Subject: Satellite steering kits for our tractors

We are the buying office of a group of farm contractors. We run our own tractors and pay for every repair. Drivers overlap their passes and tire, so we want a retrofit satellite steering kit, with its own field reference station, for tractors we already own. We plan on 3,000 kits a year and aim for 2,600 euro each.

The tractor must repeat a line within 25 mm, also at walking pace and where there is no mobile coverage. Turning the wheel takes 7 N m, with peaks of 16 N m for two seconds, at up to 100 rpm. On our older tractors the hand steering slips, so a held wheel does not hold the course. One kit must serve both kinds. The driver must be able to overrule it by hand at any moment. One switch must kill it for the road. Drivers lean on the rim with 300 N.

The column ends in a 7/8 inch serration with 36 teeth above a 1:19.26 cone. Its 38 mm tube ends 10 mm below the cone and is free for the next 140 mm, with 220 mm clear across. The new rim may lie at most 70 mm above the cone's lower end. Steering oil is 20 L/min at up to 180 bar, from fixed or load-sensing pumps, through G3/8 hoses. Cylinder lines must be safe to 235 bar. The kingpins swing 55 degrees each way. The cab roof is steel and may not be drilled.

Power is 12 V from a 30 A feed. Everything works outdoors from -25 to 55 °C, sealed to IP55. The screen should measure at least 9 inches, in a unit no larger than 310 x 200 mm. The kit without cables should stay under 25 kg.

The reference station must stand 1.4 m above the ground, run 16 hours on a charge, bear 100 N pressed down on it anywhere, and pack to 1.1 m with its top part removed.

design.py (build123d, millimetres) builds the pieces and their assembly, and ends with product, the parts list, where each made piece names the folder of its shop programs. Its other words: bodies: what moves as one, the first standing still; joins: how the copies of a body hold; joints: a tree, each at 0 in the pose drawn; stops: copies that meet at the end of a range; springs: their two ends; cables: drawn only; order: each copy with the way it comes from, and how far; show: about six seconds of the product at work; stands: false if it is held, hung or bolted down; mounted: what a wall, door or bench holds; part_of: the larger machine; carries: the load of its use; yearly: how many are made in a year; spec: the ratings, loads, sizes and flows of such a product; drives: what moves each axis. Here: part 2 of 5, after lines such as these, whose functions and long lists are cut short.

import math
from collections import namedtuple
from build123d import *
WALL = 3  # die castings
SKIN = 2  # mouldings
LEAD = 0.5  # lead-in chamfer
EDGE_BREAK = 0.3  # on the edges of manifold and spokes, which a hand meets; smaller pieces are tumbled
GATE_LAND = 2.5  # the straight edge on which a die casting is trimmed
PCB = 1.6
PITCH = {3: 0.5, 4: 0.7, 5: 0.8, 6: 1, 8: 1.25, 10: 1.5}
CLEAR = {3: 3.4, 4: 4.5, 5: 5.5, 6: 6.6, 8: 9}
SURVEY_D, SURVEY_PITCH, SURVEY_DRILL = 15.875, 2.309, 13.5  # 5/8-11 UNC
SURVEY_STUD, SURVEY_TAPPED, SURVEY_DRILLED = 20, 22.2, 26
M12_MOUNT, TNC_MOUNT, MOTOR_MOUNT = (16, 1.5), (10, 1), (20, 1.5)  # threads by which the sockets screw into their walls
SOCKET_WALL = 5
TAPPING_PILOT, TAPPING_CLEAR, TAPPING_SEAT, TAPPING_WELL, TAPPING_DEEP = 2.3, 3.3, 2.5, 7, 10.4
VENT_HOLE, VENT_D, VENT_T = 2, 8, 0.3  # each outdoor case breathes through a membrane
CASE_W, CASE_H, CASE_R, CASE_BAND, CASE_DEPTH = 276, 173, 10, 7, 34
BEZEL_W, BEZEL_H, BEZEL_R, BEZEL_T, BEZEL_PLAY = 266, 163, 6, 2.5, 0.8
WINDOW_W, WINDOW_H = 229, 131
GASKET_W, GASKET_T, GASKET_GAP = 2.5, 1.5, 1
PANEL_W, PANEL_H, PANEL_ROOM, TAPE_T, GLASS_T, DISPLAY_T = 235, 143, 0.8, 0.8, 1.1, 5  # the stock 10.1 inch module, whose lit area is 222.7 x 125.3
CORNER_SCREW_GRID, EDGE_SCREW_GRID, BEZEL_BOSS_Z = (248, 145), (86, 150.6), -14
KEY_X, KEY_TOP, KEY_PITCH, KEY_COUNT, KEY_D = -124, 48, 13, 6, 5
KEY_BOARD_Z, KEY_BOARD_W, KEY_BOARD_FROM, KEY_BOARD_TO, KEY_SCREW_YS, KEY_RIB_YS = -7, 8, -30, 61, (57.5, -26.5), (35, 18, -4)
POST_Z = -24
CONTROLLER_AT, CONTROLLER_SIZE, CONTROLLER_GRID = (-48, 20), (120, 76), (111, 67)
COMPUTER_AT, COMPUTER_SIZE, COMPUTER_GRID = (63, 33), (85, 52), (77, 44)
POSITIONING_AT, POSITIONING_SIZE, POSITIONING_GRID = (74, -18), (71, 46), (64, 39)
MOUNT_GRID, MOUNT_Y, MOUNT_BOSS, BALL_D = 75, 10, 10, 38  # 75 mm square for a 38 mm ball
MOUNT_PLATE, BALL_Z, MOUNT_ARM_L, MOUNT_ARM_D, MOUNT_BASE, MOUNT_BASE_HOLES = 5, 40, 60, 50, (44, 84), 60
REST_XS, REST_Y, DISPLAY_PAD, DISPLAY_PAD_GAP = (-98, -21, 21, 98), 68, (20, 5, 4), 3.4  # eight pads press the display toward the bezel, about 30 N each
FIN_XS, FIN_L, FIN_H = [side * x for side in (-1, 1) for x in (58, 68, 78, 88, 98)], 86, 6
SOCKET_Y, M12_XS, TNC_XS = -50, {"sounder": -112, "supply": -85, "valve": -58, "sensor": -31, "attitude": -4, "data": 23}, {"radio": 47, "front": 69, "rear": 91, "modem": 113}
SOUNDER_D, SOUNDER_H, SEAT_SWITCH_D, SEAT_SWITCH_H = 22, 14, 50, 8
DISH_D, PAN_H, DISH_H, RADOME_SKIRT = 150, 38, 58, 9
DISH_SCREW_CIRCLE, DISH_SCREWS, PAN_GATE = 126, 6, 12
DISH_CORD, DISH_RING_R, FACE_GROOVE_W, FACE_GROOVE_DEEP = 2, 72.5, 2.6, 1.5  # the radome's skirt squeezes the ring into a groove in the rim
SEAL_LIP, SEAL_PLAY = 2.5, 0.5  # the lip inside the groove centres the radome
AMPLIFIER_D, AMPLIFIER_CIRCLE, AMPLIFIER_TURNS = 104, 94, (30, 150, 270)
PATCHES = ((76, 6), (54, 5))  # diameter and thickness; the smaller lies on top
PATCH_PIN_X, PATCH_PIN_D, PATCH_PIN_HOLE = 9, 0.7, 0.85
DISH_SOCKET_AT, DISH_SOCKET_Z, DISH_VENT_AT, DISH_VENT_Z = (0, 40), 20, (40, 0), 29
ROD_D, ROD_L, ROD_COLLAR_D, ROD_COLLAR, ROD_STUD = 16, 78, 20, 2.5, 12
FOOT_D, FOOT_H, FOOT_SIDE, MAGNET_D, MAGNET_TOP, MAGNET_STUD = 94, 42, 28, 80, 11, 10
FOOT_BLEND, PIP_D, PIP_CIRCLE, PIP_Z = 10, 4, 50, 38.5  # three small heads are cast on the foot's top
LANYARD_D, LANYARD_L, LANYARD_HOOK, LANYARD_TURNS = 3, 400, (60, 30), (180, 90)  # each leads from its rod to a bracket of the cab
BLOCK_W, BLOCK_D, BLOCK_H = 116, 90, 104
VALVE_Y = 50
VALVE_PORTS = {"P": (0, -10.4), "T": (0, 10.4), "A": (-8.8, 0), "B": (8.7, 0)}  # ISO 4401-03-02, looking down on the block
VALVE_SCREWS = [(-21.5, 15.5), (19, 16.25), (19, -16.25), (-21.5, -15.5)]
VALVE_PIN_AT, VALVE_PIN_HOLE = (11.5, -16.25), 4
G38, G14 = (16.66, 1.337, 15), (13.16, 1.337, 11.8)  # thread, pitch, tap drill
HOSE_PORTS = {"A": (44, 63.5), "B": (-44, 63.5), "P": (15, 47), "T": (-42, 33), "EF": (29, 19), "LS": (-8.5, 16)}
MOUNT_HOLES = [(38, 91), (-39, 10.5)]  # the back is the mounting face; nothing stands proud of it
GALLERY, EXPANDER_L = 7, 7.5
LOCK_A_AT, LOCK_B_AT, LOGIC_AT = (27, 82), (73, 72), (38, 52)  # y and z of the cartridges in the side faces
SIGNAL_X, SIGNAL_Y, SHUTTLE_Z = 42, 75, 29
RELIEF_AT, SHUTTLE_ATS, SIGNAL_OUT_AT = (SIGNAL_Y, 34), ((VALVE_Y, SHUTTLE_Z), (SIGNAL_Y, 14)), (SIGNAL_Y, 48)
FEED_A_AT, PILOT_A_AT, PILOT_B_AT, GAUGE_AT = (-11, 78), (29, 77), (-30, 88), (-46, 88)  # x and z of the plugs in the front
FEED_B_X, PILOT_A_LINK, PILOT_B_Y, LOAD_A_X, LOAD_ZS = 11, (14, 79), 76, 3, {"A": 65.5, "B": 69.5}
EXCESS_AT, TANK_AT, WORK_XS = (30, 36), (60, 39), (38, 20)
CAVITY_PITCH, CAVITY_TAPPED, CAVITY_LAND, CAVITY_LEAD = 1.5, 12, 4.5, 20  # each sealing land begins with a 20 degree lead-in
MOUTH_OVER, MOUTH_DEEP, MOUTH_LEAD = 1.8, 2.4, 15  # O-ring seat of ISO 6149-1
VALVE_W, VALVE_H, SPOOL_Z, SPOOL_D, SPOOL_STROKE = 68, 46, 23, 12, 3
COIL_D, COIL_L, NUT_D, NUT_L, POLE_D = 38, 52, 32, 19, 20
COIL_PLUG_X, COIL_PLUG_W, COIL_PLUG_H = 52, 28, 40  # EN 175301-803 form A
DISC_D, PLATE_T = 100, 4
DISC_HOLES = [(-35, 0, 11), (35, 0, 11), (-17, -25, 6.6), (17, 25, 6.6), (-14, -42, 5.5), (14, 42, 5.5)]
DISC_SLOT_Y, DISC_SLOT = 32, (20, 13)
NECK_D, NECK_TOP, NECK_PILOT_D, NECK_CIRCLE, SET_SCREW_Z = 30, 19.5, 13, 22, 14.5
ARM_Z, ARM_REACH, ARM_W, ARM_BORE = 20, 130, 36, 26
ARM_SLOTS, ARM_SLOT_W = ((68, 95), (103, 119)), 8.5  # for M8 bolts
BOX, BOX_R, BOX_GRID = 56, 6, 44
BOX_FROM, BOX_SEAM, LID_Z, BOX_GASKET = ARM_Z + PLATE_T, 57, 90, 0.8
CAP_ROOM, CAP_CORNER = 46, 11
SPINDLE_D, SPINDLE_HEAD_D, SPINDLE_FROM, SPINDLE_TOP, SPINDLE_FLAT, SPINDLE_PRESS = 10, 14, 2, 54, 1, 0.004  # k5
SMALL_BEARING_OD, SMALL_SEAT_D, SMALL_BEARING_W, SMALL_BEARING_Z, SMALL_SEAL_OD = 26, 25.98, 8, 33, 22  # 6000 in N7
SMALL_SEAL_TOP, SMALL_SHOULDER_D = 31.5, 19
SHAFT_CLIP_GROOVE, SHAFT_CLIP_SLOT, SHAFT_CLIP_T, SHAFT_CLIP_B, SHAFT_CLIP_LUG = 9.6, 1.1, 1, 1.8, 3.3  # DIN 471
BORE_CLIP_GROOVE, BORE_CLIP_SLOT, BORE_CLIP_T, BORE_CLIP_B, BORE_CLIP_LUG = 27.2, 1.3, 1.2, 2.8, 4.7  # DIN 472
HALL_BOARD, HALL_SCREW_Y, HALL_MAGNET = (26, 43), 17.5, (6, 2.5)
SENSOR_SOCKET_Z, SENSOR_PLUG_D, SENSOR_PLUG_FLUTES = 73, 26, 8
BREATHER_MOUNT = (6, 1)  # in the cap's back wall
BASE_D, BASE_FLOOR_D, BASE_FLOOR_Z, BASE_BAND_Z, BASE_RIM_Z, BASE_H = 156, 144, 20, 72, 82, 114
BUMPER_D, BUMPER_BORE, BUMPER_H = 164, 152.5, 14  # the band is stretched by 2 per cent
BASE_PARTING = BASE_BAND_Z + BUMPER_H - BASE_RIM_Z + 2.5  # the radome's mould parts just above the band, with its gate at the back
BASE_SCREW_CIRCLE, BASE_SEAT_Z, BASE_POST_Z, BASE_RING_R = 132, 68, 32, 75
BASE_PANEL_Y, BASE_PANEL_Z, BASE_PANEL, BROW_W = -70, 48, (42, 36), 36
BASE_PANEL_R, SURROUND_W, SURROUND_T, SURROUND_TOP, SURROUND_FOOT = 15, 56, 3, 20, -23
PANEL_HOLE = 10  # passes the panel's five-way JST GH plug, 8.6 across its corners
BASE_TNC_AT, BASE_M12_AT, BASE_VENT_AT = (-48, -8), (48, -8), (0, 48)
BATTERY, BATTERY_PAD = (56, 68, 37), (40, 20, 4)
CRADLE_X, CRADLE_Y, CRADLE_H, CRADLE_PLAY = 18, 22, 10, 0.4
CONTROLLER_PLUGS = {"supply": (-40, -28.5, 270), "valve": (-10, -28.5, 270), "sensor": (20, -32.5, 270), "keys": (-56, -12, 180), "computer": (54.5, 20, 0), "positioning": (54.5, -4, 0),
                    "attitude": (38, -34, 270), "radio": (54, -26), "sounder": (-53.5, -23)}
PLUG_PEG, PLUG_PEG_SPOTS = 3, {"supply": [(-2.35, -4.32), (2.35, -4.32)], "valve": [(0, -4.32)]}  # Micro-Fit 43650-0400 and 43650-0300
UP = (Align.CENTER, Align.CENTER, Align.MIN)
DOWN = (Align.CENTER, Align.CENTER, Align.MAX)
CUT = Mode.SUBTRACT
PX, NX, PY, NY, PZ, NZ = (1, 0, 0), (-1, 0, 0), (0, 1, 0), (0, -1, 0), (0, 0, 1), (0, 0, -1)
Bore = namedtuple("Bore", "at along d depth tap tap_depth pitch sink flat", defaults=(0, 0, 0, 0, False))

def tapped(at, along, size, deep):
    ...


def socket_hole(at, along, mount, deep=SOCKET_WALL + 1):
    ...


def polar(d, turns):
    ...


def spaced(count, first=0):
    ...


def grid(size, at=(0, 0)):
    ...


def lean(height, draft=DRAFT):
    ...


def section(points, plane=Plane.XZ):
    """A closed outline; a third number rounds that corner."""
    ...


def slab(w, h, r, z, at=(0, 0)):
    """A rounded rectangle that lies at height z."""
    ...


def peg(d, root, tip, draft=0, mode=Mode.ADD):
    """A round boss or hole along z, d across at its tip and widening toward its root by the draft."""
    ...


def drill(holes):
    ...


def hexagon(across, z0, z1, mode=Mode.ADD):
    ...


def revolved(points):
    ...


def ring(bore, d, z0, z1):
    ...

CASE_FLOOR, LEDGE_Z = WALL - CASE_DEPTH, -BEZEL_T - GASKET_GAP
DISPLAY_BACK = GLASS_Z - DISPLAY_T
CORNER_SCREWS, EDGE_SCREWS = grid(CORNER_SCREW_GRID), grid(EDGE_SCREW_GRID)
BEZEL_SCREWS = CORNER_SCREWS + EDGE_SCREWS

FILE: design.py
CONTROLLER_POSTS, COMPUTER_POSTS, POSITIONING_POSTS = grid(CONTROLLER_GRID, CONTROLLER_AT), grid(COMPUTER_GRID, COMPUTER_AT), grid(POSITIONING_GRID, POSITIONING_AT)
CASE_POSTS = CONTROLLER_POSTS + COMPUTER_POSTS + POSITIONING_POSTS
MOUNT_SPOTS, MOUNT_Z = grid((MOUNT_GRID, MOUNT_GRID), (0, MOUNT_Y)), -CASE_DEPTH - MOUNT_BOSS
CASE_SOCKET_Z = CASE_FLOOR - SOCKET_WALL
CASE_HOLES = [*[tapped((x, y, POST_Z), NZ, 3, 5.5) for x, y in CASE_POSTS], *[tapped((x, y, MOUNT_Z), PZ, 5, 8.5) for x, y in MOUNT_SPOTS],
              *[socket_hole((x, SOCKET_Y, CASE_SOCKET_Z), PZ, M12_MOUNT) for x in M12_XS.values()], *[socket_hole((x, SOCKET_Y, CASE_SOCKET_Z), PZ, TNC_MOUNT) for x in TNC_XS.values()]]
REST_SPOTS, REST_Z = [(x, y) for x in REST_XS for y in (-REST_Y, REST_Y)], DISPLAY_BACK - DISPLAY_PAD_GAP
KEY_SPOTS = [(KEY_X, KEY_TOP - k * KEY_PITCH) for k in range(KEY_COUNT)]
KEY_SCREWS = [(KEY_X, y) for y in KEY_SCREW_YS]


def case_casting():
    with BuildPart() as casting:
        extrude(slab(CASE_W, CASE_H, CASE_R, 0), amount=-CASE_BAND, taper=2)
        extrude(slab(BEZEL_W, BEZEL_H, BEZEL_R + WALL, -CASE_BAND), amount=CASE_BAND - CASE_DEPTH, taper=2.5)
        fillet(casting.edges().group_by(Axis.Z)[0], 3)
        with Locations(*EDGE_SCREWS):
            peg(12, -CASE_BAND, -CASE_DEPTH, 2.5)
        for x in FIN_XS:
            extrude(slab(3, FIN_L, 1.4, -CASE_DEPTH, (x, MOUNT_Y + 4)), amount=-FIN_H, taper=4)
        with Locations(*MOUNT_SPOTS):
            peg(10, -CASE_DEPTH, MOUNT_Z, 2)
            peg(3, MOUNT_Z, -CASE_DEPTH - 1, 2, CUT)
        for xs, d in ((M12_XS, 24), (TNC_XS, 18)):
            with Locations(*[(x, SOCKET_Y) for x in xs.values()]):
                peg(d, -CASE_DEPTH, CASE_SOCKET_Z, 5)
        with BuildPart(mode=CUT) as room:
            extrude(slab(BEZEL_W - 2 * GASKET_W, BEZEL_H - 2 * GASKET_W, BEZEL_R, LEDGE_Z), amount=CASE_FLOOR - LEDGE_Z, taper=2.5)
            fillet(room.edges().group_by(Axis.Z)[0], 1)
            for x, y in CORNER_SCREWS:  # these bosses fill the corners
                extrude(slab(22, 22, 6, CASE_FLOOR - 1, (x + math.copysign(4.5, x), y + math.copysign(4.5, y))), amount=BEZEL_BOSS_Z - CASE_FLOOR + 1, taper=2, mode=CUT)
            for x, y in EDGE_SCREWS:
                extrude(slab(12.6, 20.6, 6, CASE_FLOOR - 1, (x, y + math.copysign(4, y))), amount=BEZEL_BOSS_Z - CASE_FLOOR + 1, taper=2, mode=CUT)
            for y in KEY_RIB_YS:  # the key board leans on these
                extrude(slab(16, 3.2, 1.2, CASE_FLOOR - 1, (KEY_X - 4, y)), amount=KEY_BOARD_Z - PCB - 0.1 - CASE_FLOOR + 1, taper=1.5, mode=CUT)
            for spot in REST_SPOTS:  # the display's pads lie on these
                extrude(slab(DISPLAY_PAD[0] + 1, DISPLAY_PAD[1], 1.2, CASE_FLOOR - 1, spot), amount=REST_Z - CASE_FLOOR + 1, taper=1.5, mode=CUT)
            with Locations(*CASE_POSTS):
                peg(6.5, CASE_FLOOR - 1, POST_Z, 3, CUT)
        extrude(slab(BEZEL_W + 2 * BEZEL_PLAY, BEZEL_H + 2 * BEZEL_PLAY, BEZEL_R + BEZEL_PLAY, 0), amount=LEDGE_Z, taper=3, mode=CUT)
        with Locations(*BEZEL_SCREWS):
            peg(TAPPING_WELL, -CASE_DEPTH - 1, BEZEL_BOSS_Z - TAPPING_SEAT, 1.5, CUT)
            peg(TAPPING_CLEAR, BEZEL_BOSS_Z, BEZEL_BOSS_Z - TAPPING_SEAT, 3, CUT)
        for xs, d in ((M12_XS, 13), (TNC_XS, 7.5)):
            with Locations(*[(x, SOCKET_Y) for x in xs.values()]):
                peg(d, CASE_SOCKET_Z, CASE_FLOOR, 3, CUT)
    return casting.part


def make_terminal_case():
    with BuildPart() as case:
        add(case_casting())
        drill(CASE_HOLES)
    return case.part


def make_bezel():
    with BuildPart() as bezel:
        extrude(slab(BEZEL_W, BEZEL_H, BEZEL_R, -BEZEL_T), amount=BEZEL_T, taper=1)
        extrude(slab(WINDOW_W + 1, WINDOW_H + 1, 2, 0), amount=-BEZEL_T, taper=11, mode=CUT)
        with Locations(*BEZEL_SCREWS):
            peg(5.8, -BEZEL_T, BEZEL_BOSS_Z, 1)
            peg(TAPPING_PILOT, BEZEL_BOSS_Z, -BEZEL_T, 0.5, CUT)
        with Locations(*KEY_SCREWS):
            peg(4.4, -BEZEL_T, KEY_BOARD_Z, 1)
            peg(1.7, KEY_BOARD_Z, -1.4, 0.5, CUT)
        with Locations(*KEY_SPOTS):
            peg(KEY_D + 0.5, 0, -BEZEL_T, 2, CUT)
        for side in (-1, 1):  # ribs that place glass and display
            extrude(slab(70, 1.5, 0.5, -BEZEL_T, (0, side * (PANEL_H / 2 + PANEL_ROOM + 0.75))), amount=-5, taper=1)
        extrude(slab(1.5, 80, 0.5, -BEZEL_T, (PANEL_W / 2 + PANEL_ROOM + 0.75, 0)), amount=-5, taper=1)
    return bezel.part


def make_bezel_gasket():
    with BuildPart() as gasket:
        extrude(slab(BEZEL_W, BEZEL_H, BEZEL_R + 1, 0), amount=GASKET_T)
        extrude(slab(BEZEL_W - 2 * GASKET_W - 0.2, BEZEL_H - 2 * GASKET_W - 0.2, BEZEL_R, 0), amount=GASKET_T, mode=CUT)
    return gasket.part


def make_glass_tape():
    with BuildPart() as tape:
        extrude(slab(PANEL_W, PANEL_H, 1, 0), amount=TAPE_T)
        extrude(slab(WINDOW_W + 1, WINDOW_H + 1, 2, 0), amount=TAPE_T, mode=CUT)
    return tape.part


def make_display_pad():
    with BuildPart() as pad:
        extrude(slab(*DISPLAY_PAD[:2], 1, 0), amount=DISPLAY_PAD[2])
    return pad.part


KEYPAD_AT, KEYPAD_L, KEYPAD_WEB, KEYPAD_SQUEEZE = (KEY_X, KEY_TOP - (KEY_COUNT - 1) * KEY_PITCH / 2), (KEY_COUNT - 1) * KEY_PITCH + 11, 1, 0.5


def make_keypad():
    with BuildPart() as keypad:
        extrude(slab(KEY_BOARD_W, KEYPAD_L, 1, -BEZEL_T, KEYPAD_AT), amount=KEY_BOARD_Z - KEYPAD_SQUEEZE + BEZEL_T)
        extrude(slab(KEY_BOARD_W - 2, KEYPAD_L - 2, 0.5, -BEZEL_T - KEYPAD_WEB, KEYPAD_AT), amount=KEY_BOARD_Z, mode=CUT)
        with Locations(*KEY_SPOTS):
            peg(KEY_D - 0.2, -BEZEL_T, 0.8, 2)
            peg(2.5, -BEZEL_T - KEYPAD_WEB, KEY_BOARD_Z + 2.2, 2)
    return keypad.part


def make_key_board():
    with BuildPart() as board:
        extrude(slab(KEY_BOARD_W, KEY_BOARD_TO - KEY_BOARD_FROM, 1, 0, (0, (KEY_BOARD_TO + KEY_BOARD_FROM) / 2)), amount=PCB)
        with Locations(*[(0, y) for y in KEY_SCREW_YS]):
            peg(2.4, 0, PCB, mode=CUT)
    return board.part


def card(size, holes, block=None):
    """A rectangular circuit board with four screw holes, and the shield can of a bought module."""
    with BuildPart() as board:
        extrude(slab(*size, 3, 0), amount=PCB)
        with Locations(*grid(holes)):
            peg(3.2, 0, PCB, mode=CUT)
        if block:
            extrude(slab(*block[:2], 1, PCB), amount=block[2])
    return board.part


def make_controller_board():
    with BuildPart() as board:
        add(card(CONTROLLER_SIZE, CONTROLLER_GRID))
        for plug, spots in PLUG_PEG_SPOTS.items():
            with Locations(CONTROLLER_PLUGS[plug][:2]), Locations(*spots):
                peg(PLUG_PEG, 0, PCB, mode=CUT)
    return board.part


def plate(w, h, t):
    with BuildPart() as part:
        Box(w, h, t, align=UP)
    return part.part


def ball_plate(size, holes, d):
    with BuildPart() as mount:
        extrude(slab(*size, 7, 0), amount=MOUNT_PLATE)
        revolve(section([(0, MOUNT_PLATE), (16, MOUNT_PLATE), (9, 12), (9, 26), (0, 26)]), Axis.Z)
        with Locations((0, 0, BALL_Z)):
            Sphere(BALL_D / 2)
        with Locations(*holes):
            peg(d, 0, MOUNT_PLATE, mode=CUT)
    return mount.part


def make_ball_mount():
    return ball_plate((MOUNT_GRID + 14, MOUNT_GRID + 14), grid((MOUNT_GRID, MOUNT_GRID)), CLEAR[5])


def make_mount_base():
    return ball_plate(MOUNT_BASE, polar(MOUNT_BASE_HOLES, (90, 270)), CLEAR[8])


def make_mount_arm():
    """Its wing screw draws two shells onto both balls."""
    r, lip = MOUNT_ARM_D / 2, 10
    with BuildPart() as arm:
        revolve(section([(0, -lip), (r, -lip, 5), (r, 14, 20), (r - 5, MOUNT_ARM_L / 2, 20), (r, MOUNT_ARM_L - 14, 20), (r, MOUNT_ARM_L + lip, 5), (0, MOUNT_ARM_L + lip)]), Axis.Z)
        with Locations((0, 0, 0), (0, 0, MOUNT_ARM_L)):
            Sphere(BALL_D / 2, mode=CUT)
        Box(MOUNT_ARM_D, 3, 3 * MOUNT_ARM_L, mode=CUT)
        with Locations(Plane((0, 0, MOUNT_ARM_L / 2), x_dir=PX, z_dir=PY)):
            peg(8, 3 - r, r)
            peg(16, r - 6, r + 12, 3)
            with Locations((0, 0, r + 4)):
                Box(46, 7, 14, align=UP)
    return arm.part


def panel_socket(mount, flats, nose, reach, inside):
    """A socket that screws into a wall at z = 0; the plug comes from +z."""
    with BuildPart() as socket:
        peg(mount[0], -inside, 0)
        hexagon(flats, 0, 3)
        peg(nose, 3, reach)
        peg(mount[0] * 0.5, -inside - 2, -inside)
    return socket.part


def cable_plug(nose, reach, d, long, side=0):
    """A plug whose ring screws over a socket's nose; with side, its cable leaves along +x."""
    with BuildPart() as plug:
        revolve(section([(nose / 2, 3.5), (d / 2, 3.5), (d / 2, reach + 3), (d / 2 - 1.5, reach + 4), (d / 2 - 1.5, long - (0 if side else 10), 1.5),
                         *([] if side else [(5, long)]), (0, long), (0, reach), (nose / 2, reach)]), Axis.Z)
        if side:
            with Locations(Plane((0, 0, long - 5), z_dir=PX)):
                peg(8, 0, side, 2)
    return plug.part


def make_m12_socket():
    return panel_socket(M12_MOUNT, 20, 12, 12, 8)


def make_m12_plug():
    return cable_plug(12, 12, 18, 48)


def make_m12_cap():
    return revolved([(6, 3.5), (8, 3.5), (8, 16, 1), (0, 16), (0, 12), (6, 12)])


def make_sounder():
    return revolved([(0, -10), (4, -10), (4, -8), (M12_MOUNT[0] / 2, -8), (M12_MOUNT[0] / 2, 0), (SOUNDER_D / 2, 0), (SOUNDER_D / 2, SOUNDER_H, 2), (2, SOUNDER_H), (2, SOUNDER_H - 3), (0, SOUNDER_H - 3)])


def make_seat_switch():
    with BuildPart() as switch:
        revolve(section([(0, 0), (SEAT_SWITCH_D / 2, 0), (SEAT_SWITCH_D / 2, SEAT_SWITCH_H, 3), (0, SEAT_SWITCH_H)]), Axis.Z)
        with Locations(Plane((0, 0, SEAT_SWITCH_H / 2), z_dir=NY)):
            peg(6, SEAT_SWITCH_D / 2 - 4, SEAT_SWITCH_D / 2 + 8, 2)
    return switch.part


def whip(long, d):
    """A radio aerial with its TNC ring."""
    return revolved([(5.5, 3.5), (7.5, 3.5), (7.5, 18), (d / 2, 22), (d / 2, long * 0.6), (d / 3, long * 0.65), (d / 4, long, 1), (0, long), (0, 12), (5.5, 12)])


def make_roof_aerial():
    """A half-wave whip on a magnetic foot."""
    return revolved([(0, 0), (30, 0), (30, 8, 3), (8, 22, 6), (6, 40), (1.5, 44), (1.5, 195), (0, 195)])


def make_attitude_sensor():
    with BuildPart() as sensor:
        extrude(slab(76, 44, 5, 0), amount=4)
        extrude(slab(48, 44, 5, 4), amount=20, taper=2)
        with Locations(*grid((62, 30))):
            peg(CLEAR[5], 0, 4, mode=CUT)
        with Locations(Plane((0, 0, 13), z_dir=NY)):
            peg(12, 20, 34, 4)
    return sensor.part


# ---------------------------------------------------------------- antennas

DISH_SCREW_SPOTS, DISH_LIP_R = polar(DISH_SCREW_CIRCLE, spaced(DISH_SCREWS)), DISH_RING_R - FACE_GROOVE_W / 2
AMPLIFIER_POSTS = polar(AMPLIFIER_CIRCLE, AMPLIFIER_TURNS)
SURVEY_SOCKET = Bore((0, 0, 0), PZ, SURVEY_DRILL, SURVEY_DRILLED, SURVEY_D, SURVEY_TAPPED, SURVEY_PITCH)
SURVEY_CORE = [(0, 0), (6.4, 0), (5.7, SURVEY_DRILLED - 1.5), (0, SURVEY_DRILLED + 1.8)]
PAN_HOLES = [SURVEY_SOCKET, socket_hole((*DISH_SOCKET_AT, DISH_SOCKET_Z), PZ, TNC_MOUNT), *[tapped((x, y, PAN_H), NZ, 3, 5.5) for x, y in AMPLIFIER_POSTS],
             Bore((*DISH_VENT_AT, DISH_VENT_Z), NZ, VENT_HOLE, 8, flat=True)]


def face_groove(lip, rim):
    """A rim's groove and centring lip, from the outside inward."""
    floor = rim - FACE_GROOVE_DEEP
    return [(lip + FACE_GROOVE_W + 0.05, rim), (lip + FACE_GROOVE_W - 0.05, floor), (lip + 0.05, floor), (lip - 0.2, rim + SEAL_LIP), (0, rim + SEAL_LIP)]


def pan_casting():
    r, lip = DISH_D / 2, DISH_LIP_R
    with BuildPart() as casting:
        revolve(section([(0, 0), (13.5, 0, 2), (16.5, 7, 8), (22, 15, 12), (42, 24, 50), (r - 0.3, PAN_H - 3.5, 2.5), (r, PAN_H), *face_groove(lip, PAN_H)]), Axis.Z)
        with Locations(DISH_SOCKET_AT):
            peg(17.5, PAN_H - 10, DISH_SOCKET_Z, 3)
        with BuildPart(mode=CUT):
            revolve(section([(0, PAN_H + SEAL_LIP), (lip - 1.6, PAN_H + SEAL_LIP), (lip - 2, PAN_H - 2.2, 1), (41, 26.7, 50), (20.1, 17.4, 10), (12.4, 7.5, 0.6), (10.2, 28, 2), (0, 33.5)]), Axis.Z)
            with Locations(*DISH_SCREW_SPOTS):
                peg(11, PAN_H - 10, PAN_H, 3, CUT)
            with Locations(DISH_VENT_AT):
                peg(VENT_D + 0.5, DISH_VENT_Z - 6, DISH_VENT_Z, 5, CUT)
        with Locations((r - 0.5, 0, PAN_H)):
            Box(1.1, PAN_GATE, GATE_LAND, align=DOWN)
        with Locations(*AMPLIFIER_POSTS):
            peg(6.5, 27.3, PAN_H, 2)
        with Locations(DISH_SOCKET_AT):
            peg(17, DISH_SOCKET_Z + 1, DISH_SOCKET_Z + SOCKET_WALL, 3)
            peg(12.5, PAN_H, DISH_SOCKET_Z + SOCKET_WALL, 3, CUT)
            peg(7.5, DISH_SOCKET_Z, DISH_SOCKET_Z + SOCKET_WALL, 3, CUT)
        with Locations(*DISH_SCREW_SPOTS):
            peg(TAPPING_WELL, 25, PAN_H - TAPPING_SEAT, 3, CUT)
            peg(TAPPING_CLEAR, PAN_H, PAN_H - TAPPING_SEAT, 3, CUT)
        revolve(section(SURVEY_CORE), Axis.Z, mode=CUT)
    return casting.part


def make_antenna_pan():
    with BuildPart() as pan:
        add(pan_casting())
        drill(PAN_HOLES)
    return pan.part


def dome(r, skirt, high, blend):
    """Half the section of a shallow dome on a drafted skirt."""
    shoulder = (r - lean(skirt), skirt)
    with BuildSketch(Plane.XZ) as half:
        with BuildLine():
            TangentArc((0, high), shoulder, tangent=(1, 0))
            Polyline((0, high), (0, 0), (r, 0), shoulder)
        make_face()
        fillet(half.vertices().sort_by_distance((*shoulder, 0))[0], blend)
    return half.sketch


def skirt_webs(circle, turns, top):
    """Webs that lead each screw's pull from its boss to the skirt; they are cut from a radome's room."""
    for a in turns:
        extrude(Rot(0, 0, a) * slab(14, 1.3, 0.3, SEAL_LIP + 0.5, (circle / 2 + 7, 0)), amount=top, taper=-0.75, mode=CUT)


def make_radome():
    high = DISH_H - PAN_H
    with BuildPart() as radome:
        revolve(dome(DISH_D / 2, RADOME_SKIRT, high, 7), Axis.Z)
        with BuildPart(mode=CUT):
            revolve(dome(DISH_LIP_R + SEAL_PLAY, RADOME_SKIRT - 1.1, high - SKIN, 5), Axis.Z)
            with Locations(*DISH_SCREW_SPOTS):
                peg(5.8, high, 0, 1, CUT)
            skirt_webs(DISH_SCREW_CIRCLE, spaced(DISH_SCREWS), high)
        with Locations(*DISH_SCREW_SPOTS):
            peg(TAPPING_PILOT, 0, TAPPING_DEEP, 0.5, CUT)
    return radome.part


def round_board(d):
    with BuildPart() as board:
        peg(d, 0, PCB)
        with Locations(*AMPLIFIER_POSTS):
            peg(3.2, 0, PCB, mode=CUT)
    return board.part


def make_amplifier_board():
    with BuildPart() as board:
        add(round_board(AMPLIFIER_D))
        with Locations((-PATCH_PIN_X, 0), (PATCH_PIN_X, 0)):
            peg(PATCH_PIN_HOLE, 0, PCB, mode=CUT)
    return board.part


def make_patch_stack():
    (lower_d, lower_t), (upper_d, upper_t) = PATCHES
    with BuildPart() as stack:
        peg(lower_d, 0, lower_t)
        peg(upper_d, lower_t, lower_t + upper_t)
        with Locations((-PATCH_PIN_X, 0), (PATCH_PIN_X, 0)):
            peg(PATCH_PIN_D, -PCB - 1, 0)
    return stack.part


ROD_TOP = [(SURVEY_D / 2 - 1.6, ROD_L + SURVEY_STUD), (SURVEY_D / 2, ROD_L + SURVEY_STUD - 1.6), (SURVEY_D / 2, ROD_L), (ROD_COLLAR_D / 2, ROD_L), (ROD_COLLAR_D / 2, ROD_L - ROD_COLLAR)]
ROD_BOTTOM = [(3, -ROD_STUD), (4, 1 - ROD_STUD), (4, 0), (ROD_D / 2 - LEAD, 0), (ROD_D / 2, LEAD), (ROD_D / 2, ROD_L - ROD_COLLAR), (ROD_COLLAR_D / 2, ROD_L - ROD_COLLAR)]
SURVEY_RELIEF, M8_RELIEF = (12.8, 4), (6.2, 2.5)  # diameter and width of the groove in which a thread runs out


def relieve(relief, shoulder, way):
    d, wide = relief
    revolve(section([(d / 2, shoulder), (d, shoulder), (d, shoulder + way * wide), (d / 2, shoulder + way * wide)]), Axis.Z, mode=CUT)


def make_antenna_rod():
    with BuildPart() as rod:
        revolve(section([(0, -ROD_STUD), *ROD_BOTTOM[:-1], *ROD_TOP[::-1], (0, ROD_L + SURVEY_STUD)]), Axis.Z)
        relieve(SURVEY_RELIEF, ROD_L, 1)
        relieve(M8_RELIEF, 0, -1)
    return rod.part


FOOT_HOLE = Bore((0, 0, FOOT_H), NZ, 6.8, FOOT_H - MAGNET_TOP, 8, FOOT_H - MAGNET_TOP, PITCH[8], flat=True)


def foot_casting():
    r = FOOT_D / 2
    with BuildPart() as casting:
        revolve(section([(r, 0), (r - 0.6, FOOT_SIDE, FOOT_BLEND), (13, FOOT_H, 12), (2.5, FOOT_H), (3.1, MAGNET_TOP), (6.8, MAGNET_TOP), (7.5, FOOT_H - WALL, 1.5),
                         (12.4, FOOT_H - WALL, 9), (r - 0.6 - WALL, FOOT_SIDE - 2, FOOT_BLEND - WALL), (r - WALL + 0.3, 0)]), Axis.Z)
        with PolarLocations(PIP_CIRCLE / 2, 3, 55):
            peg(PIP_D, PIP_Z - WALL, PIP_Z, 10)
    return casting.part


def make_antenna_foot():
    with BuildPart() as foot:
        add(foot_casting())
        drill([FOOT_HOLE])
    return foot.part


def make_pot_magnet():
    return revolved([(0, -1), (MAGNET_D / 2, -1, 1), (MAGNET_D / 2, MAGNET_TOP, 2), (4, MAGNET_TOP), (4, MAGNET_TOP + MAGNET_STUD), (0, MAGNET_TOP + MAGNET_STUD)])


def make_antenna_lanyard():
    """Its eye lies round the rod, captive under the collar; its hook closes on a bracket of the cab."""
    long, wide = LANYARD_HOOK
    near = LANYARD_L - long
    path = [(ROD_D / 2 + 2, FOOT_H), (FOOT_D / 2 + 8, FOOT_H, 20), (FOOT_D / 2 + 68, 0, 20), (near + 2, 0)]
    with BuildPart() as lanyard:
        add(ring(ROD_D + 1, ROD_D + 9, FOOT_H, FOOT_H + LANYARD_D))
        extrude(section([*path, *[(x, z + LANYARD_D, *r) for x, z, *r in path[::-1]]]), amount=LANYARD_D / 2, both=True)
        extrude(slab(long, wide, wide / 2 - 1, 0, (near + long / 2, 0)), amount=5)
        extrude(slab(long - 10, wide - 10, wide / 2 - 6, 0, (near + long / 2, 0)), amount=5, mode=CUT)
    return lanyard.part


# ---------------------------------------------------------------- valve block

SIDE = BLOCK_W / 2
# Cartridge cavities: the thread, then each sealing land's bore and the depth at which it ends. No drilling crosses a land or a thread, and each seal passes the thread and the drillings in a wider bore.
CAVITIES = {"lock": (16, [(13.5, 38), (12.5, 55.5)]), "logic": (18, [(15.5, 24.2), (14.5, 36)]), "relief": (18, [(15.5, 28)]), "shuttle": (14, [(11, 30.5), (10, 57.5)])}
SEATS = [("lock", (-SIDE, *LOCK_A_AT), PX), ("lock", (SIDE, *LOCK_B_AT), NX), ("logic", (SIDE, *LOGIC_AT), NX), ("relief", (-SIDE, *RELIEF_AT), PX),
         *[("shuttle", (SIDE, *at), NX) for at in SHUTTLE_ATS]]


def cavity(kind, at, along):
    """The drilled steps; each ends where the lead-in of the next begins."""
    thread, lands = CAVITIES[kind]
    floors = [*[end - CAVITY_LAND for _, end in lands], lands[-1][1]]
    return [Bore(at, along, thread - CAVITY_PITCH, floors[0], thread, CAVITY_TAPPED, CAVITY_PITCH, flat=True), *[Bore(at, along, d, floor, flat=True) for (d, _), floor in zip(lands, floors[1:])]]


def cavity_cones(kind):
    """The O-ring seat at the mouth and the lead-in of each land, as radius and depth."""
    thread, lands = CAVITIES[kind]
    bores, mouth = [thread - CAVITY_PITCH, *[d for d, _ in lands]], (thread + MOUTH_OVER) / 2
    throat = mouth - lean(MOUTH_DEEP, MOUTH_LEAD)
    return [[(mouth, 0), (throat, MOUTH_DEEP), (bores[0] / 2, MOUTH_DEEP + throat - bores[0] / 2)],
            *[[(wide / 2, end - CAVITY_LAND), (d / 2, end - CAVITY_LAND + lean((wide - d) / 2, 90 - CAVITY_LEAD))] for wide, (d, end) in zip(bores, lands)]]


def hose_port(name, size, d, depth, aside=(0, 0)):
    x, z = HOSE_PORTS[name]
    return [Bore((x, 0, z), PY, size[2], 15, size[0], 12, size[1], flat=True), Bore((x + aside[0], 0, z + aside[1]), PY, d, depth)]


def drop(name, down_to):
    x, y = VALVE_PORTS[name]
    return Bore((x, VALVE_Y + y, BLOCK_H), NZ, GALLERY, BLOCK_H - down_to)

# The circuit, each cartridge from its nose to its thread:
#   counterbalance valves: cylinder hose, the spool's own line, pilot from the spool's other line
#   first shuttle: spool A, spool B, work pressure; second shuttle: the hand steering's load signal (LS hose), work pressure, load signal
#   logic element: supply, excess flow, load signal on its spring side; relief: load signal, tank
# The load signal leaves by the G1/4 port in the right side. With a fixed pump that port keeps its plug; with a load-sensing pump or priority valve it is hosed to that, and EF is plugged.
CROSS_DRILLINGS = [  # each is closed by an expander plug
    Bore((FEED_A_AT[0], 0, FEED_A_AT[1]), PY, GALLERY, VALVE_Y),  # spool A to its counterbalance valve
    Bore((SIDE, *PILOT_A_LINK), NX, GALLERY, SIDE - FEED_A_AT[0]),  # and across
    Bore((PILOT_A_AT[0], 0, PILOT_A_AT[1]), PY, GALLERY, LOCK_B_AT[0]),  # to the pilot of the other
    Bore((FEED_B_X, BLOCK_D, LOCK_B_AT[1]), NY, GALLERY, BLOCK_D - VALVE_Y),  # spool B to its counterbalance valve
    Bore((FEED_B_X, BLOCK_D, PILOT_B_AT[1]), NY, GALLERY, BLOCK_D - VALVE_Y),  # and above that
    Bore((-SIDE, PILOT_B_Y, PILOT_B_AT[1]), PX, GALLERY, SIDE + FEED_B_X),  # across
    Bore((PILOT_B_AT[0], 0, PILOT_B_AT[1]), PY, GALLERY, PILOT_B_Y),  # to the pilot of the other
    Bore((LOAD_A_X, LOCK_A_AT[0], BLOCK_H), NZ, GALLERY, BLOCK_H - LOAD_ZS["A"]),  # cylinder line A, down from the nose
    Bore((SIDE, LOCK_A_AT[0], LOAD_ZS["A"]), NX, GALLERY, SIDE - LOAD_A_X),  # and on to its hose
    Bore((-SIDE, LOCK_B_AT[0], LOAD_ZS["B"]), PX, GALLERY, SIDE + 3),  # cylinder line B, from the nose to its hose
    Bore((*EXCESS_AT, 0), PZ, GALLERY, LOGIC_AT[1]),  # excess flow
    Bore((-SIDE, *TANK_AT), PX, GALLERY, SIDE),  # tank
    Bore((WORK_XS[0], VALVE_Y, 0), PZ, GALLERY, SHUTTLE_Z),  # higher work pressure, from the first shuttle
    Bore((SIDE, VALVE_Y, SHUTTLE_ATS[1][1]), NX, GALLERY, SIDE - WORK_XS[1]),  # under it
    Bore((WORK_XS[1], BLOCK_D, SHUTTLE_ATS[1][1]), NY, GALLERY, BLOCK_D - VALVE_Y),  # to the second shuttle
    Bore((SIGNAL_X, SIGNAL_Y, 0), PZ, GALLERY, LOGIC_AT[1]),  # load signal, up past its outlet
    Bore((SIGNAL_X, BLOCK_D, LOGIC_AT[1]), NY, GALLERY, BLOCK_D - LOGIC_AT[0]),  # to the logic element's spring side
    Bore((SIDE, *RELIEF_AT), NX, GALLERY, SIDE + 20),  # to the relief's nose
]
NOSE_DRILLINGS = [Bore((-SIDE, *LOCK_A_AT), PX, GALLERY, SIDE + LOAD_A_X), Bore((SIDE, *LOCK_B_AT), NX, GALLERY, SIDE), Bore((SIDE, *LOGIC_AT), NX, 10, SIDE),
                  Bore((-SIDE, *RELIEF_AT), PX, 8, SIDE - 18), *[Bore((SIDE, *at), NX, 6, SIDE - HOSE_PORTS["LS"][0]) for at in SHUTTLE_ATS]]
GAUGE_PORT = [Bore((GAUGE_AT[0], 0, GAUGE_AT[1]), PY, 9, 12, 10, 9.5, 1, flat=True), Bore((GAUGE_AT[0] + 2.2, 0, GAUGE_AT[1] - 1), PY, 4, LOCK_A_AT[0])]  # on spool B
SIGNAL_OUTLET = Bore((SIDE, *SIGNAL_OUT_AT), NX, G14[2], SIDE - SIGNAL_X, G14[0], 12, G14[1], flat=True)
CAVITY_STEPS = [h for seat in SEATS for h in cavity(*seat)]
MANIFOLD_HOLES = [*CAVITY_STEPS, *CROSS_DRILLINGS, *NOSE_DRILLINGS, *GAUGE_PORT, SIGNAL_OUTLET,
                  *hose_port("A", G38, GALLERY, LOCK_A_AT[0] + 2, (0, 2.5)), *hose_port("B", G38, GALLERY, LOCK_B_AT[0] + 2, (0, 3.8)), *hose_port("P", G38, 10, LOGIC_AT[0], (0, 2.3)),
                  *hose_port("T", G38, 10, SIGNAL_Y, (1.2, 2)), *hose_port("EF", G38, 8, EXCESS_AT[1] + 2), *hose_port("LS", G14, GALLERY, SIGNAL_Y + 2),
                  Bore((VALVE_PIN_AT[0], VALVE_Y + VALVE_PIN_AT[1], BLOCK_H), NZ, VALVE_PIN_HOLE, 5),
                  drop("A", SHUTTLE_Z), drop("B", SHUTTLE_Z), drop("P", LOGIC_AT[1]), drop("T", TANK_AT[1]),
                  *[tapped((x, VALVE_Y + y, BLOCK_H), NZ, 5, 11.5) for x, y in VALVE_SCREWS],
                  *[Bore((x, 0, z), PY, CLEAR[8], BLOCK_D, sink=12, flat=True) for x, z in MOUNT_HOLES]]


def make_manifold():
    with BuildPart() as block:
        Box(BLOCK_W, BLOCK_D, BLOCK_H, align=(Align.CENTER, Align.MIN, Align.MIN))
        chamfer(block.edges(), EDGE_BREAK)
        drill(MANIFOLD_HOLES)
        add([Plane(at, z_dir=along) * revolved([(0, cone[0][1]), *cone, (0, cone[-1][1])]) for kind, at, along in SEATS for cone in cavity_cones(kind)], mode=CUT)
    return block.part


def cartridge(kind, flats, head, stem=()):
    """A screw-in valve: its hexagon stands on z = 0 with an O-ring under it, and it is waisted between the sealing lands."""
    thread, lands = CAVITIES[kind]
    with BuildPart() as valve:
        hexagon(flats, 0, head)
        peg(2 * cavity_cones(kind)[0][1][0] - 0.06, 0, -MOUTH_DEEP, MOUTH_LEAD)
        peg(thread, 1 - CAVITY_TAPPED, 0)
        peg(min(lands[-1][0] - 3, 9), 0.3 - lands[-1][1], 0)
        for d, end in lands:
            peg(d - 0.06, 0.3 - end, 2.4 - end)
        peg(min(lands[-1][0] - 5, 7), -lands[-1][1], 8 - lands[-1][1], mode=CUT)  # the port in its nose
        for d, z0, z1 in stem:
            peg(d, z0, z1)
    return valve.part


def port_cap(size, d):
    return revolved([(0, -2), (size[0] / 2 - 2, -2), (size[0] / 2 - 2, -9), (size[0] / 2, -9), (size[0] / 2, 0), (d / 2, 0), (d / 2, 4, 1), (d / 2 - 3, 4), (d / 2 - 3.5, 1.5), (0, 1.5)])


def screw_plug(d, long, collar, high, key):
    with BuildPart() as plug:
        peg(d, -long, 0)
        peg(collar, 0, high)
        hexagon(key, -2, high, CUT)
    return plug.part


SPOOL_END, SPRING_SEAT, POLE_END = 31, 46, VALVE_W / 2 + COIL_L + NUT_L - 5
GALLERY_XS, GALLERY_W = (-17.5, -8.75, 0, 8.75, 17.5), 4.5  # T, A, P, B, T
VALVE_SCREW_SEAT = 40


def make_valve_body():
    with BuildPart() as body:
        Box(VALVE_W, VALVE_H, VALVE_H, align=UP)
        chamfer(body.edges().filter_by(Axis.X).group_by(Axis.Z)[-1], 2)
        with Locations(Plane((0, 0, SPOOL_Z), z_dir=PX)):
            peg(POLE_D, -POLE_END, POLE_END)
            peg(SPOOL_D, -SPRING_SEAT, SPRING_SEAT, mode=CUT)
            peg(6, -SPRING_SEAT - 12 - SPOOL_STROKE, SPRING_SEAT + 12 + SPOOL_STROKE, mode=CUT)
            for x in GALLERY_XS:
                peg(18, x - GALLERY_W / 2, x + GALLERY_W / 2, mode=CUT)
        for name, (x, y) in VALVE_PORTS.items():
            with Locations((x, y)):
                peg(GALLERY, 0, 9, mode=CUT)
                peg(10.8, 0, 1.1, mode=CUT)
                if name != "T":
                    with Locations((0, -0.2 * y, 5)):
                        Box(GALLERY_W - 0.5, 8, SPOOL_Z - 7, align=UP, mode=CUT)
        with Locations((0, VALVE_PORTS["T"][1], 8)):  # the tank bridge joins both outer galleries
            Box(2 * GALLERY_XS[-1] + 3, 5, 4, mode=CUT)
        with Locations(*[(x, VALVE_PORTS["T"][1] - 2, 7) for x in GALLERY_XS[::4]]):
            Box(3, 6, SPOOL_Z - 7, align=UP, mode=CUT)
        with Locations(*VALVE_SCREWS):
            peg(CLEAR[5], 0, VALVE_H, mode=CUT)
            peg(9.5, VALVE_SCREW_SEAT, VALVE_H, mode=CUT)
        with Locations(VALVE_PIN_AT):
            peg(VALVE_PIN_HOLE - 1, -3, 0)
    return body.part


def make_valve_spool():
    """At centre P is shut and both work lines drain to tank."""
    with BuildPart() as spool:
        peg(5, -SPRING_SEAT - 12, SPRING_SEAT + 12)
        peg(7, -SPOOL_END, SPOOL_END)
        for z0, z1 in ((-SPOOL_END, -16.25), (-3.25, 3.25), (16.25, SPOOL_END)):
            peg(SPOOL_D - 0.04, z0, z1)
    return spool.part


def make_valve_coil():
    with BuildPart() as coil:
        revolve(section([(POLE_D / 2 + 0.1, 0), (COIL_D / 2, 0, 1), (COIL_D / 2, COIL_L, 2), (POLE_D / 2 + 0.1, COIL_L)]), Axis.Z)
        with Locations((0, COIL_D / 2 - 2, COIL_PLUG_X - VALVE_W / 2)):
            Box(COIL_PLUG_W - 2, 8, COIL_PLUG_W - 2)
        drill([Bore((0, COIL_D / 2 + 2, COIL_PLUG_X - VALVE_W / 2), NY, 3, 6, flat=True)])
    return coil.part


def make_coil_nut():
    with BuildPart() as nut:
        revolve(section([(POLE_D / 2, 0), (NUT_D / 2, 0), (NUT_D / 2, NUT_L, 4), (0, NUT_L), (0, NUT_L - 4), (POLE_D / 2, NUT_L - 4)]), Axis.Z)
        with PolarLocations(NUT_D / 2 + 0.6, 12):
            peg(3, 3, NUT_L, mode=CUT)
    return nut.part


COIL_GLAND_Z, COIL_GLAND_X = COIL_PLUG_H - 10, 34


def make_coil_plug():
    with BuildPart() as plug:
        extrude(slab(COIL_PLUG_W, COIL_PLUG_W, 3, 0), amount=COIL_PLUG_H)
        chamfer(plug.edges().group_by(Axis.Z)[-1], 1.5)
        peg(5.5, COIL_PLUG_H, COIL_PLUG_H + 2)  # head and tip of its captive screw
        peg(3, -5, 0)
        with Locations(Plane((0, 0, COIL_GLAND_Z), z_dir=PX)):
            peg(15, 0, COIL_GLAND_X - 8)
            peg(19, COIL_GLAND_X - 10, COIL_GLAND_X)
    return plug.part


# ---------------------------------------------------------------- wheel angle sensor

BOX_SPOTS = grid((BOX_GRID, BOX_GRID))
NECK_SPOTS = polar(NECK_CIRCLE, spaced(3, 90))
HALL_SPOTS = [(0, -HALL_SCREW_Y), (0, HALL_SCREW_Y)]
CAP_FROM, CAP_TO, LID_TOP = BOX_SEAM + BOX_GASKET, LID_Z - BOX_GASKET, LID_Z + PLATE_T
DISC_SCREW_HOLES = [Bore((x, y, 0), PZ, CLEAR[3], PLATE_T, sink=6.8, flat=True) for x, y in NECK_SPOTS]
DISC_PILOT_HOLE = Bore((0, 0, 0), PZ, NECK_PILOT_D, PLATE_T, flat=True)


def disc_outline():
    with BuildSketch() as disc:
        Circle(DISC_D / 2)
        for x, y, d in DISC_HOLES:
            with Locations((x, y)):
                Circle(d / 2, mode=CUT)
        with Locations((0, -DISC_SLOT_Y), (0, DISC_SLOT_Y)):
            SlotOverall(*DISC_SLOT, mode=CUT)
    return disc.sketch


def make_kingpin_disc():
    with BuildPart() as disc:
        extrude(disc_outline(), amount=PLATE_T)
        drill([DISC_PILOT_HOLE, *DISC_SCREW_HOLES])
    return disc.part


NECK_OUTSIDE = [(NECK_PILOT_D / 2 - 0.4, 1), (NECK_PILOT_D / 2 - 0.03, 1.4), (NECK_PILOT_D / 2 - 0.03, PLATE_T), (NECK_D / 2, PLATE_T), (NECK_D / 2, NECK_TOP)]
NECK_HOLES = [*[tapped((x, y, PLATE_T), PZ, 3, 7) for x, y in NECK_SPOTS], Bore((0, -NECK_D / 2, SET_SCREW_Z), PY, 4.2, NECK_D / 2 - 1, 5, NECK_D / 2 - 3, PITCH[5], flat=True)]


def make_sensor_hub():
    with BuildPart() as hub:
        revolve(section([(SPINDLE_D / 2, 1), *NECK_OUTSIDE, (SPINDLE_D / 2, NECK_TOP)]), Axis.Z)
        drill(NECK_HOLES)
    return hub.part


SPINDLE_SHOULDER = SMALL_BEARING_Z + 2 * SMALL_BEARING_W
SPINDLE_OUTSIDE = [(SPINDLE_D / 2 - 0.7, SPINDLE_FROM), (SPINDLE_D / 2 - 0.02, SPINDLE_FROM + 1.5), (SPINDLE_D / 2 - 0.02, ARM_Z), ((SPINDLE_D + SPINDLE_PRESS) / 2, ARM_Z + 0.5),
                   ((SPINDLE_D + SPINDLE_PRESS) / 2, SPINDLE_SHOULDER), (SPINDLE_HEAD_D / 2, SPINDLE_SHOULDER), (SPINDLE_HEAD_D / 2, SPINDLE_TOP)]
MAGNET_POCKET = Bore((0, 0, SPINDLE_TOP), NZ, HALL_MAGNET[0] + 0.1, HALL_MAGNET[1], flat=True)
SPINDLE_FLAT_W = 8


def make_sensor_shaft():
    with BuildPart() as shaft:
        revolve(section([(0, SPINDLE_FROM), *SPINDLE_OUTSIDE, (0, SPINDLE_TOP)]), Axis.Z)
        add(ring(SHAFT_CLIP_GROOVE, SPINDLE_HEAD_D, SMALL_BEARING_Z - SHAFT_CLIP_SLOT, SMALL_BEARING_Z), mode=CUT)
        drill([MAGNET_POCKET])
        with Locations((0, -SPINDLE_D / 2, SET_SCREW_Z)):
            Box(SPINDLE_D, 2 * SPINDLE_FLAT, SPINDLE_FLAT_W, mode=CUT)
    return shaft.part


def arm_outline():
    with BuildSketch() as arm:
        RectangleRounded(BOX, BOX, BOX_R)
        with Locations((ARM_REACH / 2, 0)):
            RectangleRounded(ARM_REACH, ARM_W, 14)
        Circle(ARM_BORE / 2, mode=CUT)
        with Locations(*BOX_SPOTS):
            Circle(CLEAR[4] / 2, mode=CUT)
        for near, far in ARM_SLOTS:
            with Locations(((near + far) / 2, 0)):
                SlotOverall(far - near, ARM_SLOT_W, mode=CUT)
    return arm.sketch


def make_sensor_arm():
    with BuildPart() as arm:
        extrude(arm_outline(), amount=PLATE_T)
    return arm.part


HOUSING_BORE = [(SMALL_SEAT_D / 2 + LEAD, BOX_SEAM), (SMALL_SEAT_D / 2, BOX_SEAM - LEAD), (SMALL_SEAT_D / 2, SMALL_BEARING_Z), (SMALL_SHOULDER_D / 2, SMALL_BEARING_Z),
                (SMALL_SHOULDER_D / 2, SMALL_SEAL_TOP), (SMALL_SEAL_OD / 2, SMALL_SEAL_TOP), (SMALL_SEAL_OD / 2, BOX_FROM + lean(LEAD, 60)), (SMALL_SEAL_OD / 2 + LEAD, BOX_FROM)]
HOUSING_TOP_HOLES = [*[tapped((x, y, BOX_SEAM), NZ, 4, 9.5) for x, y in BOX_SPOTS], *[tapped((x, y, BOX_SEAM), NZ, 3, 5.5) for x, y in HALL_SPOTS]]
HOUSING_FOOT_HOLES = [tapped((x, y, BOX_FROM), PZ, 4, 9.5) for x, y in BOX_SPOTS]


def box_outline(room=True):
    with BuildSketch() as outline:
        RectangleRounded(BOX, BOX, BOX_R)
        if room:
            a, b = CAP_ROOM / 2, CAP_ROOM / 2 - CAP_CORNER
            add(section([(x * i, y * j, 3) for i, j in ((1, 1), (-1, 1), (-1, -1), (1, -1)) for x, y in (((a, b), (b, a)) if i == j else ((b, a), (a, b)))], Plane.XY), mode=CUT)
            with Locations(*BOX_SPOTS):
                Circle(CLEAR[4] / 2, mode=CUT)
    return outline.sketch


def make_sensor_housing():
    with BuildPart() as housing:
        extrude(slab(BOX, BOX, BOX_R, BOX_FROM), amount=BOX_SEAM - BOX_FROM)
        revolve(section([(0, BOX_SEAM), *HOUSING_BORE, (0, BOX_FROM)]), Axis.Z, mode=CUT)
        with Locations((0, 0, SPINDLE_SHOULDER)):
            peg(BORE_CLIP_GROOVE, 0, BORE_CLIP_SLOT, mode=CUT)
        drill(HOUSING_TOP_HOLES + HOUSING_FOOT_HOLES)
    return housing.part


CAP_HOLES = [socket_hole((BOX / 2, 0, SENSOR_SOCKET_Z - CAP_FROM), NX, M12_MOUNT), socket_hole((0, BOX / 2, SENSOR_SOCKET_Z - CAP_FROM), NY, BREATHER_MOUNT)]


def make_sensor_cap():
    with BuildPart() as cap:
        extrude(box_outline(), amount=CAP_TO - CAP_FROM)
        drill(CAP_HOLES)
    return cap.part


def make_sensor_vent():
    with BuildPart() as vent:
        peg(BREATHER_MOUNT[0], -6, 0)
        hexagon(10, 0, 3)
        peg(9, 3, 5)
        drill([Bore((0, 0, -6), PZ, 2.5, 8.5, flat=True), Bore((0, -5, 1.5), PY, 1.2, 10, flat=True)])
    return vent.part


def make_sensor_plug():
    with BuildPart() as plug:
        add(cable_plug(12, 12, SENSOR_PLUG_D, 19, 22))
        with PolarLocations(SENSOR_PLUG_D / 2 + 1, SENSOR_PLUG_FLUTES, 180 / SENSOR_PLUG_FLUTES):
            peg(6, 0, 10, mode=CUT)
    return plug.part


def make_sensor_gasket():
    with BuildPart() as gasket:
        extrude(box_outline(), amount=1)
    return gasket.part


LID_HOLES = [Bore((x, y, PLATE_T), NZ, CLEAR[4], PLATE_T, sink=9, flat=True) for x, y in BOX_SPOTS]


def make_sensor_lid():
    with BuildPart() as lid:
        extrude(box_outline(False), amount=PLATE_T)
        drill(LID_HOLES)
    return lid.part


def shaft_circlip(groove, t, b, lug, hole):
    inner, gap, lug_w = groove / 2, 1.6 * hole, 2 * hole
    across = (gap + lug_w) / 2
    eye = math.sqrt((inner + lug - hole) ** 2 - across ** 2)
    with BuildPart() as clip:
        with BuildSketch():
            with Locations((0, 0.2 * b)):
                Circle(inner + 0.8 * b)
            with Locations((-across, -0.6 * inner), (across, -0.6 * inner)):
                Rectangle(lug_w, inner + lug, align=(Align.CENTER, Align.MAX))
            Circle(inner + lug, mode=Mode.INTERSECT)
            Circle(inner, mode=CUT)
            Rectangle(gap, 2 * inner, align=(Align.CENTER, Align.MAX), mode=CUT)
            with Locations((-across, -eye), (across, -eye)):
                Circle(hole / 2, mode=CUT)
        extrude(amount=t)
    return clip.part


def make_shaft_circlip():
    return shaft_circlip(SHAFT_CLIP_GROOVE, SHAFT_CLIP_T, SHAFT_CLIP_B, SHAFT_CLIP_LUG, 1.5)


def make_bore_circlip():
    outer, gap, hole, lug_turns = BORE_CLIP_GROOVE / 2, 5.3, 2, (-25, 25)
    with BuildPart() as clip:
        with BuildSketch():
            Circle(outer + BORE_CLIP_B)
            with Locations((0, -0.2 * BORE_CLIP_B)):
                Circle(outer - 0.8 * BORE_CLIP_B, mode=CUT)
            with Locations(*[Rot(0, 0, a) * Pos(-math.copysign(gap / 4, a), -outer) for a in lug_turns]):
                Rectangle(2 * hole + gap / 2, 2 * BORE_CLIP_LUG)
            Circle(outer, mode=Mode.INTERSECT)
            Rectangle(gap, 2 * outer, align=(Align.CENTER, Align.MAX), mode=CUT)
            with Locations(*polar(2 * (outer - BORE_CLIP_LUG + hole), [270 + a for a in lug_turns])):
                Circle(hole / 2, mode=CUT)
        extrude(amount=BORE_CLIP_T)
    return clip.part


def make_hall_board():
    with BuildPart() as board:
        extrude(slab(*HALL_BOARD, 3, 0), amount=PCB)
        with Locations(*HALL_SPOTS):
            peg(3.2, 0, PCB, mode=CUT)
    return board.part


# ---------------------------------------------------------------- base receiver

BASE_SCREW_TURNS = spaced(4, 45)
BASE_SCREW_SPOTS = polar(BASE_SCREW_CIRCLE, BASE_SCREW_TURNS)
BASE_SOCKET_Z, BASE_LIP_R = BASE_FLOOR_Z + WALL - SOCKET_WALL, BASE_RING_R - FACE_GROOVE_W / 2
PANEL_FRAME = Pos(0, BASE_PANEL_Y, BASE_BAND_Z) * Rot(90 + 3, 0, 0) * Pos(0, BASE_PANEL_Z - BASE_BAND_Z, 0)
BASE_HOLES = [SURVEY_SOCKET, socket_hole((*BASE_TNC_AT, BASE_SOCKET_Z), PZ, TNC_MOUNT), socket_hole((*BASE_M12_AT, BASE_SOCKET_Z), PZ, M12_MOUNT), Bore((*BASE_VENT_AT, BASE_FLOOR_Z), PZ, VENT_HOLE, WALL, flat=True),
              *[tapped((x, y, BASE_POST_Z), NZ, 3, 7) for x, y in AMPLIFIER_POSTS], Bore(tuple(PANEL_FRAME.position), tuple(-PANEL_FRAME.z_axis.direction), PANEL_HOLE, WALL + 1, flat=True)]


def behind_panel(inset, top):
    """The side view of the flat that takes the panel."""
    y = BASE_PANEL_Y + inset
    return section([(-BASE_D, 0), (y + lean(BASE_BAND_Z, 3), 0), (y + lean(BASE_BAND_Z - top, 3), top), (-BASE_D, top)], Plane.YZ)


def base_casting():
    r, floor_r, lip, floor = BASE_D / 2, BASE_FLOOR_D / 2, BASE_LIP_R, BASE_FLOOR_Z + WALL
    reach = BASE_SCREW_CIRCLE / 2 + 10
    wide, long = (size + 2 * CRADLE_PLAY for size in BATTERY[:2])
    with BuildPart() as cradle:  # four ribs, whose raised ends hold the battery
        for side in (-1, 1):
            for size, at in (((wide + 8, 3.4), (0, side * CRADLE_Y)), ((3.4, long + 8), (side * CRADLE_X, 0))):
                extrude(slab(*size, 1.2, floor - 1, at), amount=BASE_POST_Z + CRADLE_H - floor + 1, taper=1.5)
        extrude(slab(wide, long, 1, BASE_POST_Z), amount=CRADLE_H, taper=-2, mode=CUT)
    with BuildPart() as casting:
        revolve(section([(0, 0), (12, 0, 1.5), (12.8, BASE_FLOOR_Z, 1.5), (floor_r, BASE_FLOOR_Z, 9), (r, BASE_BAND_Z), (r - 0.3, BASE_RIM_Z), *face_groove(lip, BASE_RIM_Z)]), Axis.Z)
        extrude(behind_panel(0, BASE_BAND_Z - GATE_LAND), amount=r, both=True, mode=CUT)
        with Locations((0, 3 - r, BASE_BAND_Z)):
            Box(BROW_W, 6.1, GATE_LAND, align=DOWN)
        with BuildPart(mode=CUT):
            revolve(section([(0, BASE_POST_Z), (10.4, BASE_POST_Z, 2), (11, floor, 1.5), (floor_r - WALL + 0.3, floor, 6), (lip - 2.1, BASE_SEAT_Z - 8, 20),
                             (lip - 1.5, BASE_RIM_Z + SEAL_LIP), (0, BASE_RIM_Z + SEAL_LIP)]), Axis.Z)
            extrude(behind_panel(WALL, BASE_BAND_Z), amount=r, both=True, mode=CUT)
            with Locations(*AMPLIFIER_POSTS):
                peg(6.5, floor - 1, BASE_POST_Z, 3, CUT)
            for a in BASE_SCREW_TURNS:
                extrude(Rot(0, 0, a) * slab(34, 16.5, 8, floor - 1, (reach - 1, 0)), amount=BASE_SEAT_Z + TAPPING_SEAT - floor + 1, taper=1.2, mode=CUT)
        add(cradle.part)
        for a in BASE_SCREW_TURNS:  # flutes for the driver
            extrude(Rot(0, 0, a) * slab(30, 9.5, 4.6, BASE_FLOOR_Z - 1, (reach + 0.3, 0)), amount=BASE_SEAT_Z - BASE_FLOOR_Z + 1, taper=1.2, mode=CUT)
        with Locations(*BASE_SCREW_SPOTS):
            peg(TAPPING_CLEAR, BASE_SEAT_Z + TAPPING_SEAT, BASE_SEAT_Z, 3, CUT)
        for at, d, core in ((BASE_TNC_AT, 18, 7.5), (BASE_M12_AT, 24, 13)):
            with Locations(at):
                peg(d, BASE_FLOOR_Z + 1, BASE_SOCKET_Z, 5)
                peg(core, BASE_SOCKET_Z, floor, 3, CUT)
        revolve(section(SURVEY_CORE), Axis.Z, mode=CUT)
    return casting.part


def make_base_housing():
    with BuildPart() as housing:
        add(base_casting())
        drill(BASE_HOLES)
    return housing.part


def make_base_radome():
    r, high, boss = BASE_D / 2 - 0.3, BASE_H - BASE_RIM_Z, BASE_SEAT_Z + TAPPING_SEAT - BASE_RIM_Z
    with BuildPart() as radome:
        revolve(section([(0, 0), (r - lean(BASE_PARTING, 1), 0), (r, BASE_PARTING), (r - 0.4, 12, 5), (60, 17, 5), (54, high - 1, 8), (0, high)]), Axis.Z)
        with BuildPart(mode=CUT):
            revolve(section([(0, 0), (BASE_LIP_R + SEAL_PLAY, 0), (BASE_LIP_R + SEAL_PLAY - 0.3, 10.6, 3), (58.3, 15.2, 7), (52.5, high - 1 - SKIN, 6), (0, high - SKIN)]), Axis.Z)
            skirt_webs(BASE_SCREW_CIRCLE, BASE_SCREW_TURNS, high)
        with Locations(*[Rot(0, 0, a) * Pos(BASE_SCREW_CIRCLE / 2, 0) for a in BASE_SCREW_TURNS]):
            peg(5.8, 14.2, boss, 0.6)
            peg(TAPPING_PILOT, boss, boss + TAPPING_DEEP, 0.5, CUT)
    return radome.part


def make_bumper_band():
    inner, outer = BUMPER_BORE / 2, BUMPER_D / 2
    return revolved([(inner, 0), (outer, 0, 2), (outer, BUMPER_H, 2), (inner, BUMPER_H)])


def shield(w, top, foot, r):
    return section([(w / 2, top), (-w / 2, top), (-w / 2, foot, r), (w / 2, foot, r)], Plane.XY)


def make_base_panel():
    w, h = BASE_PANEL
    with BuildPart() as panel:
        extrude(shield(w, h / 2, -h / 2, BASE_PANEL_R), amount=2)
    return panel.part


def make_panel_surround():
    """It stands proud of the panel and guards its edge; the housing's brow closes its top."""
    w, h = (size + 1 for size in BASE_PANEL)
    with BuildPart() as surround:
        extrude(shield(SURROUND_W, SURROUND_TOP, SURROUND_FOOT, BASE_PANEL_R + (SURROUND_W - w) / 2), amount=SURROUND_T)
        extrude(shield(w, SURROUND_TOP, -h / 2, BASE_PANEL_R + 0.5), amount=SURROUND_T, mode=CUT)
        fillet(surround.edges().filter_by(Axis.Z).group_by(Axis.Y)[-1], 1.5)
    return surround.part


def make_battery_pad():
    with BuildPart() as pad:
        extrude(slab(*BATTERY_PAD[:2], 2, 0), amount=BATTERY_PAD[2])
    return pad.part
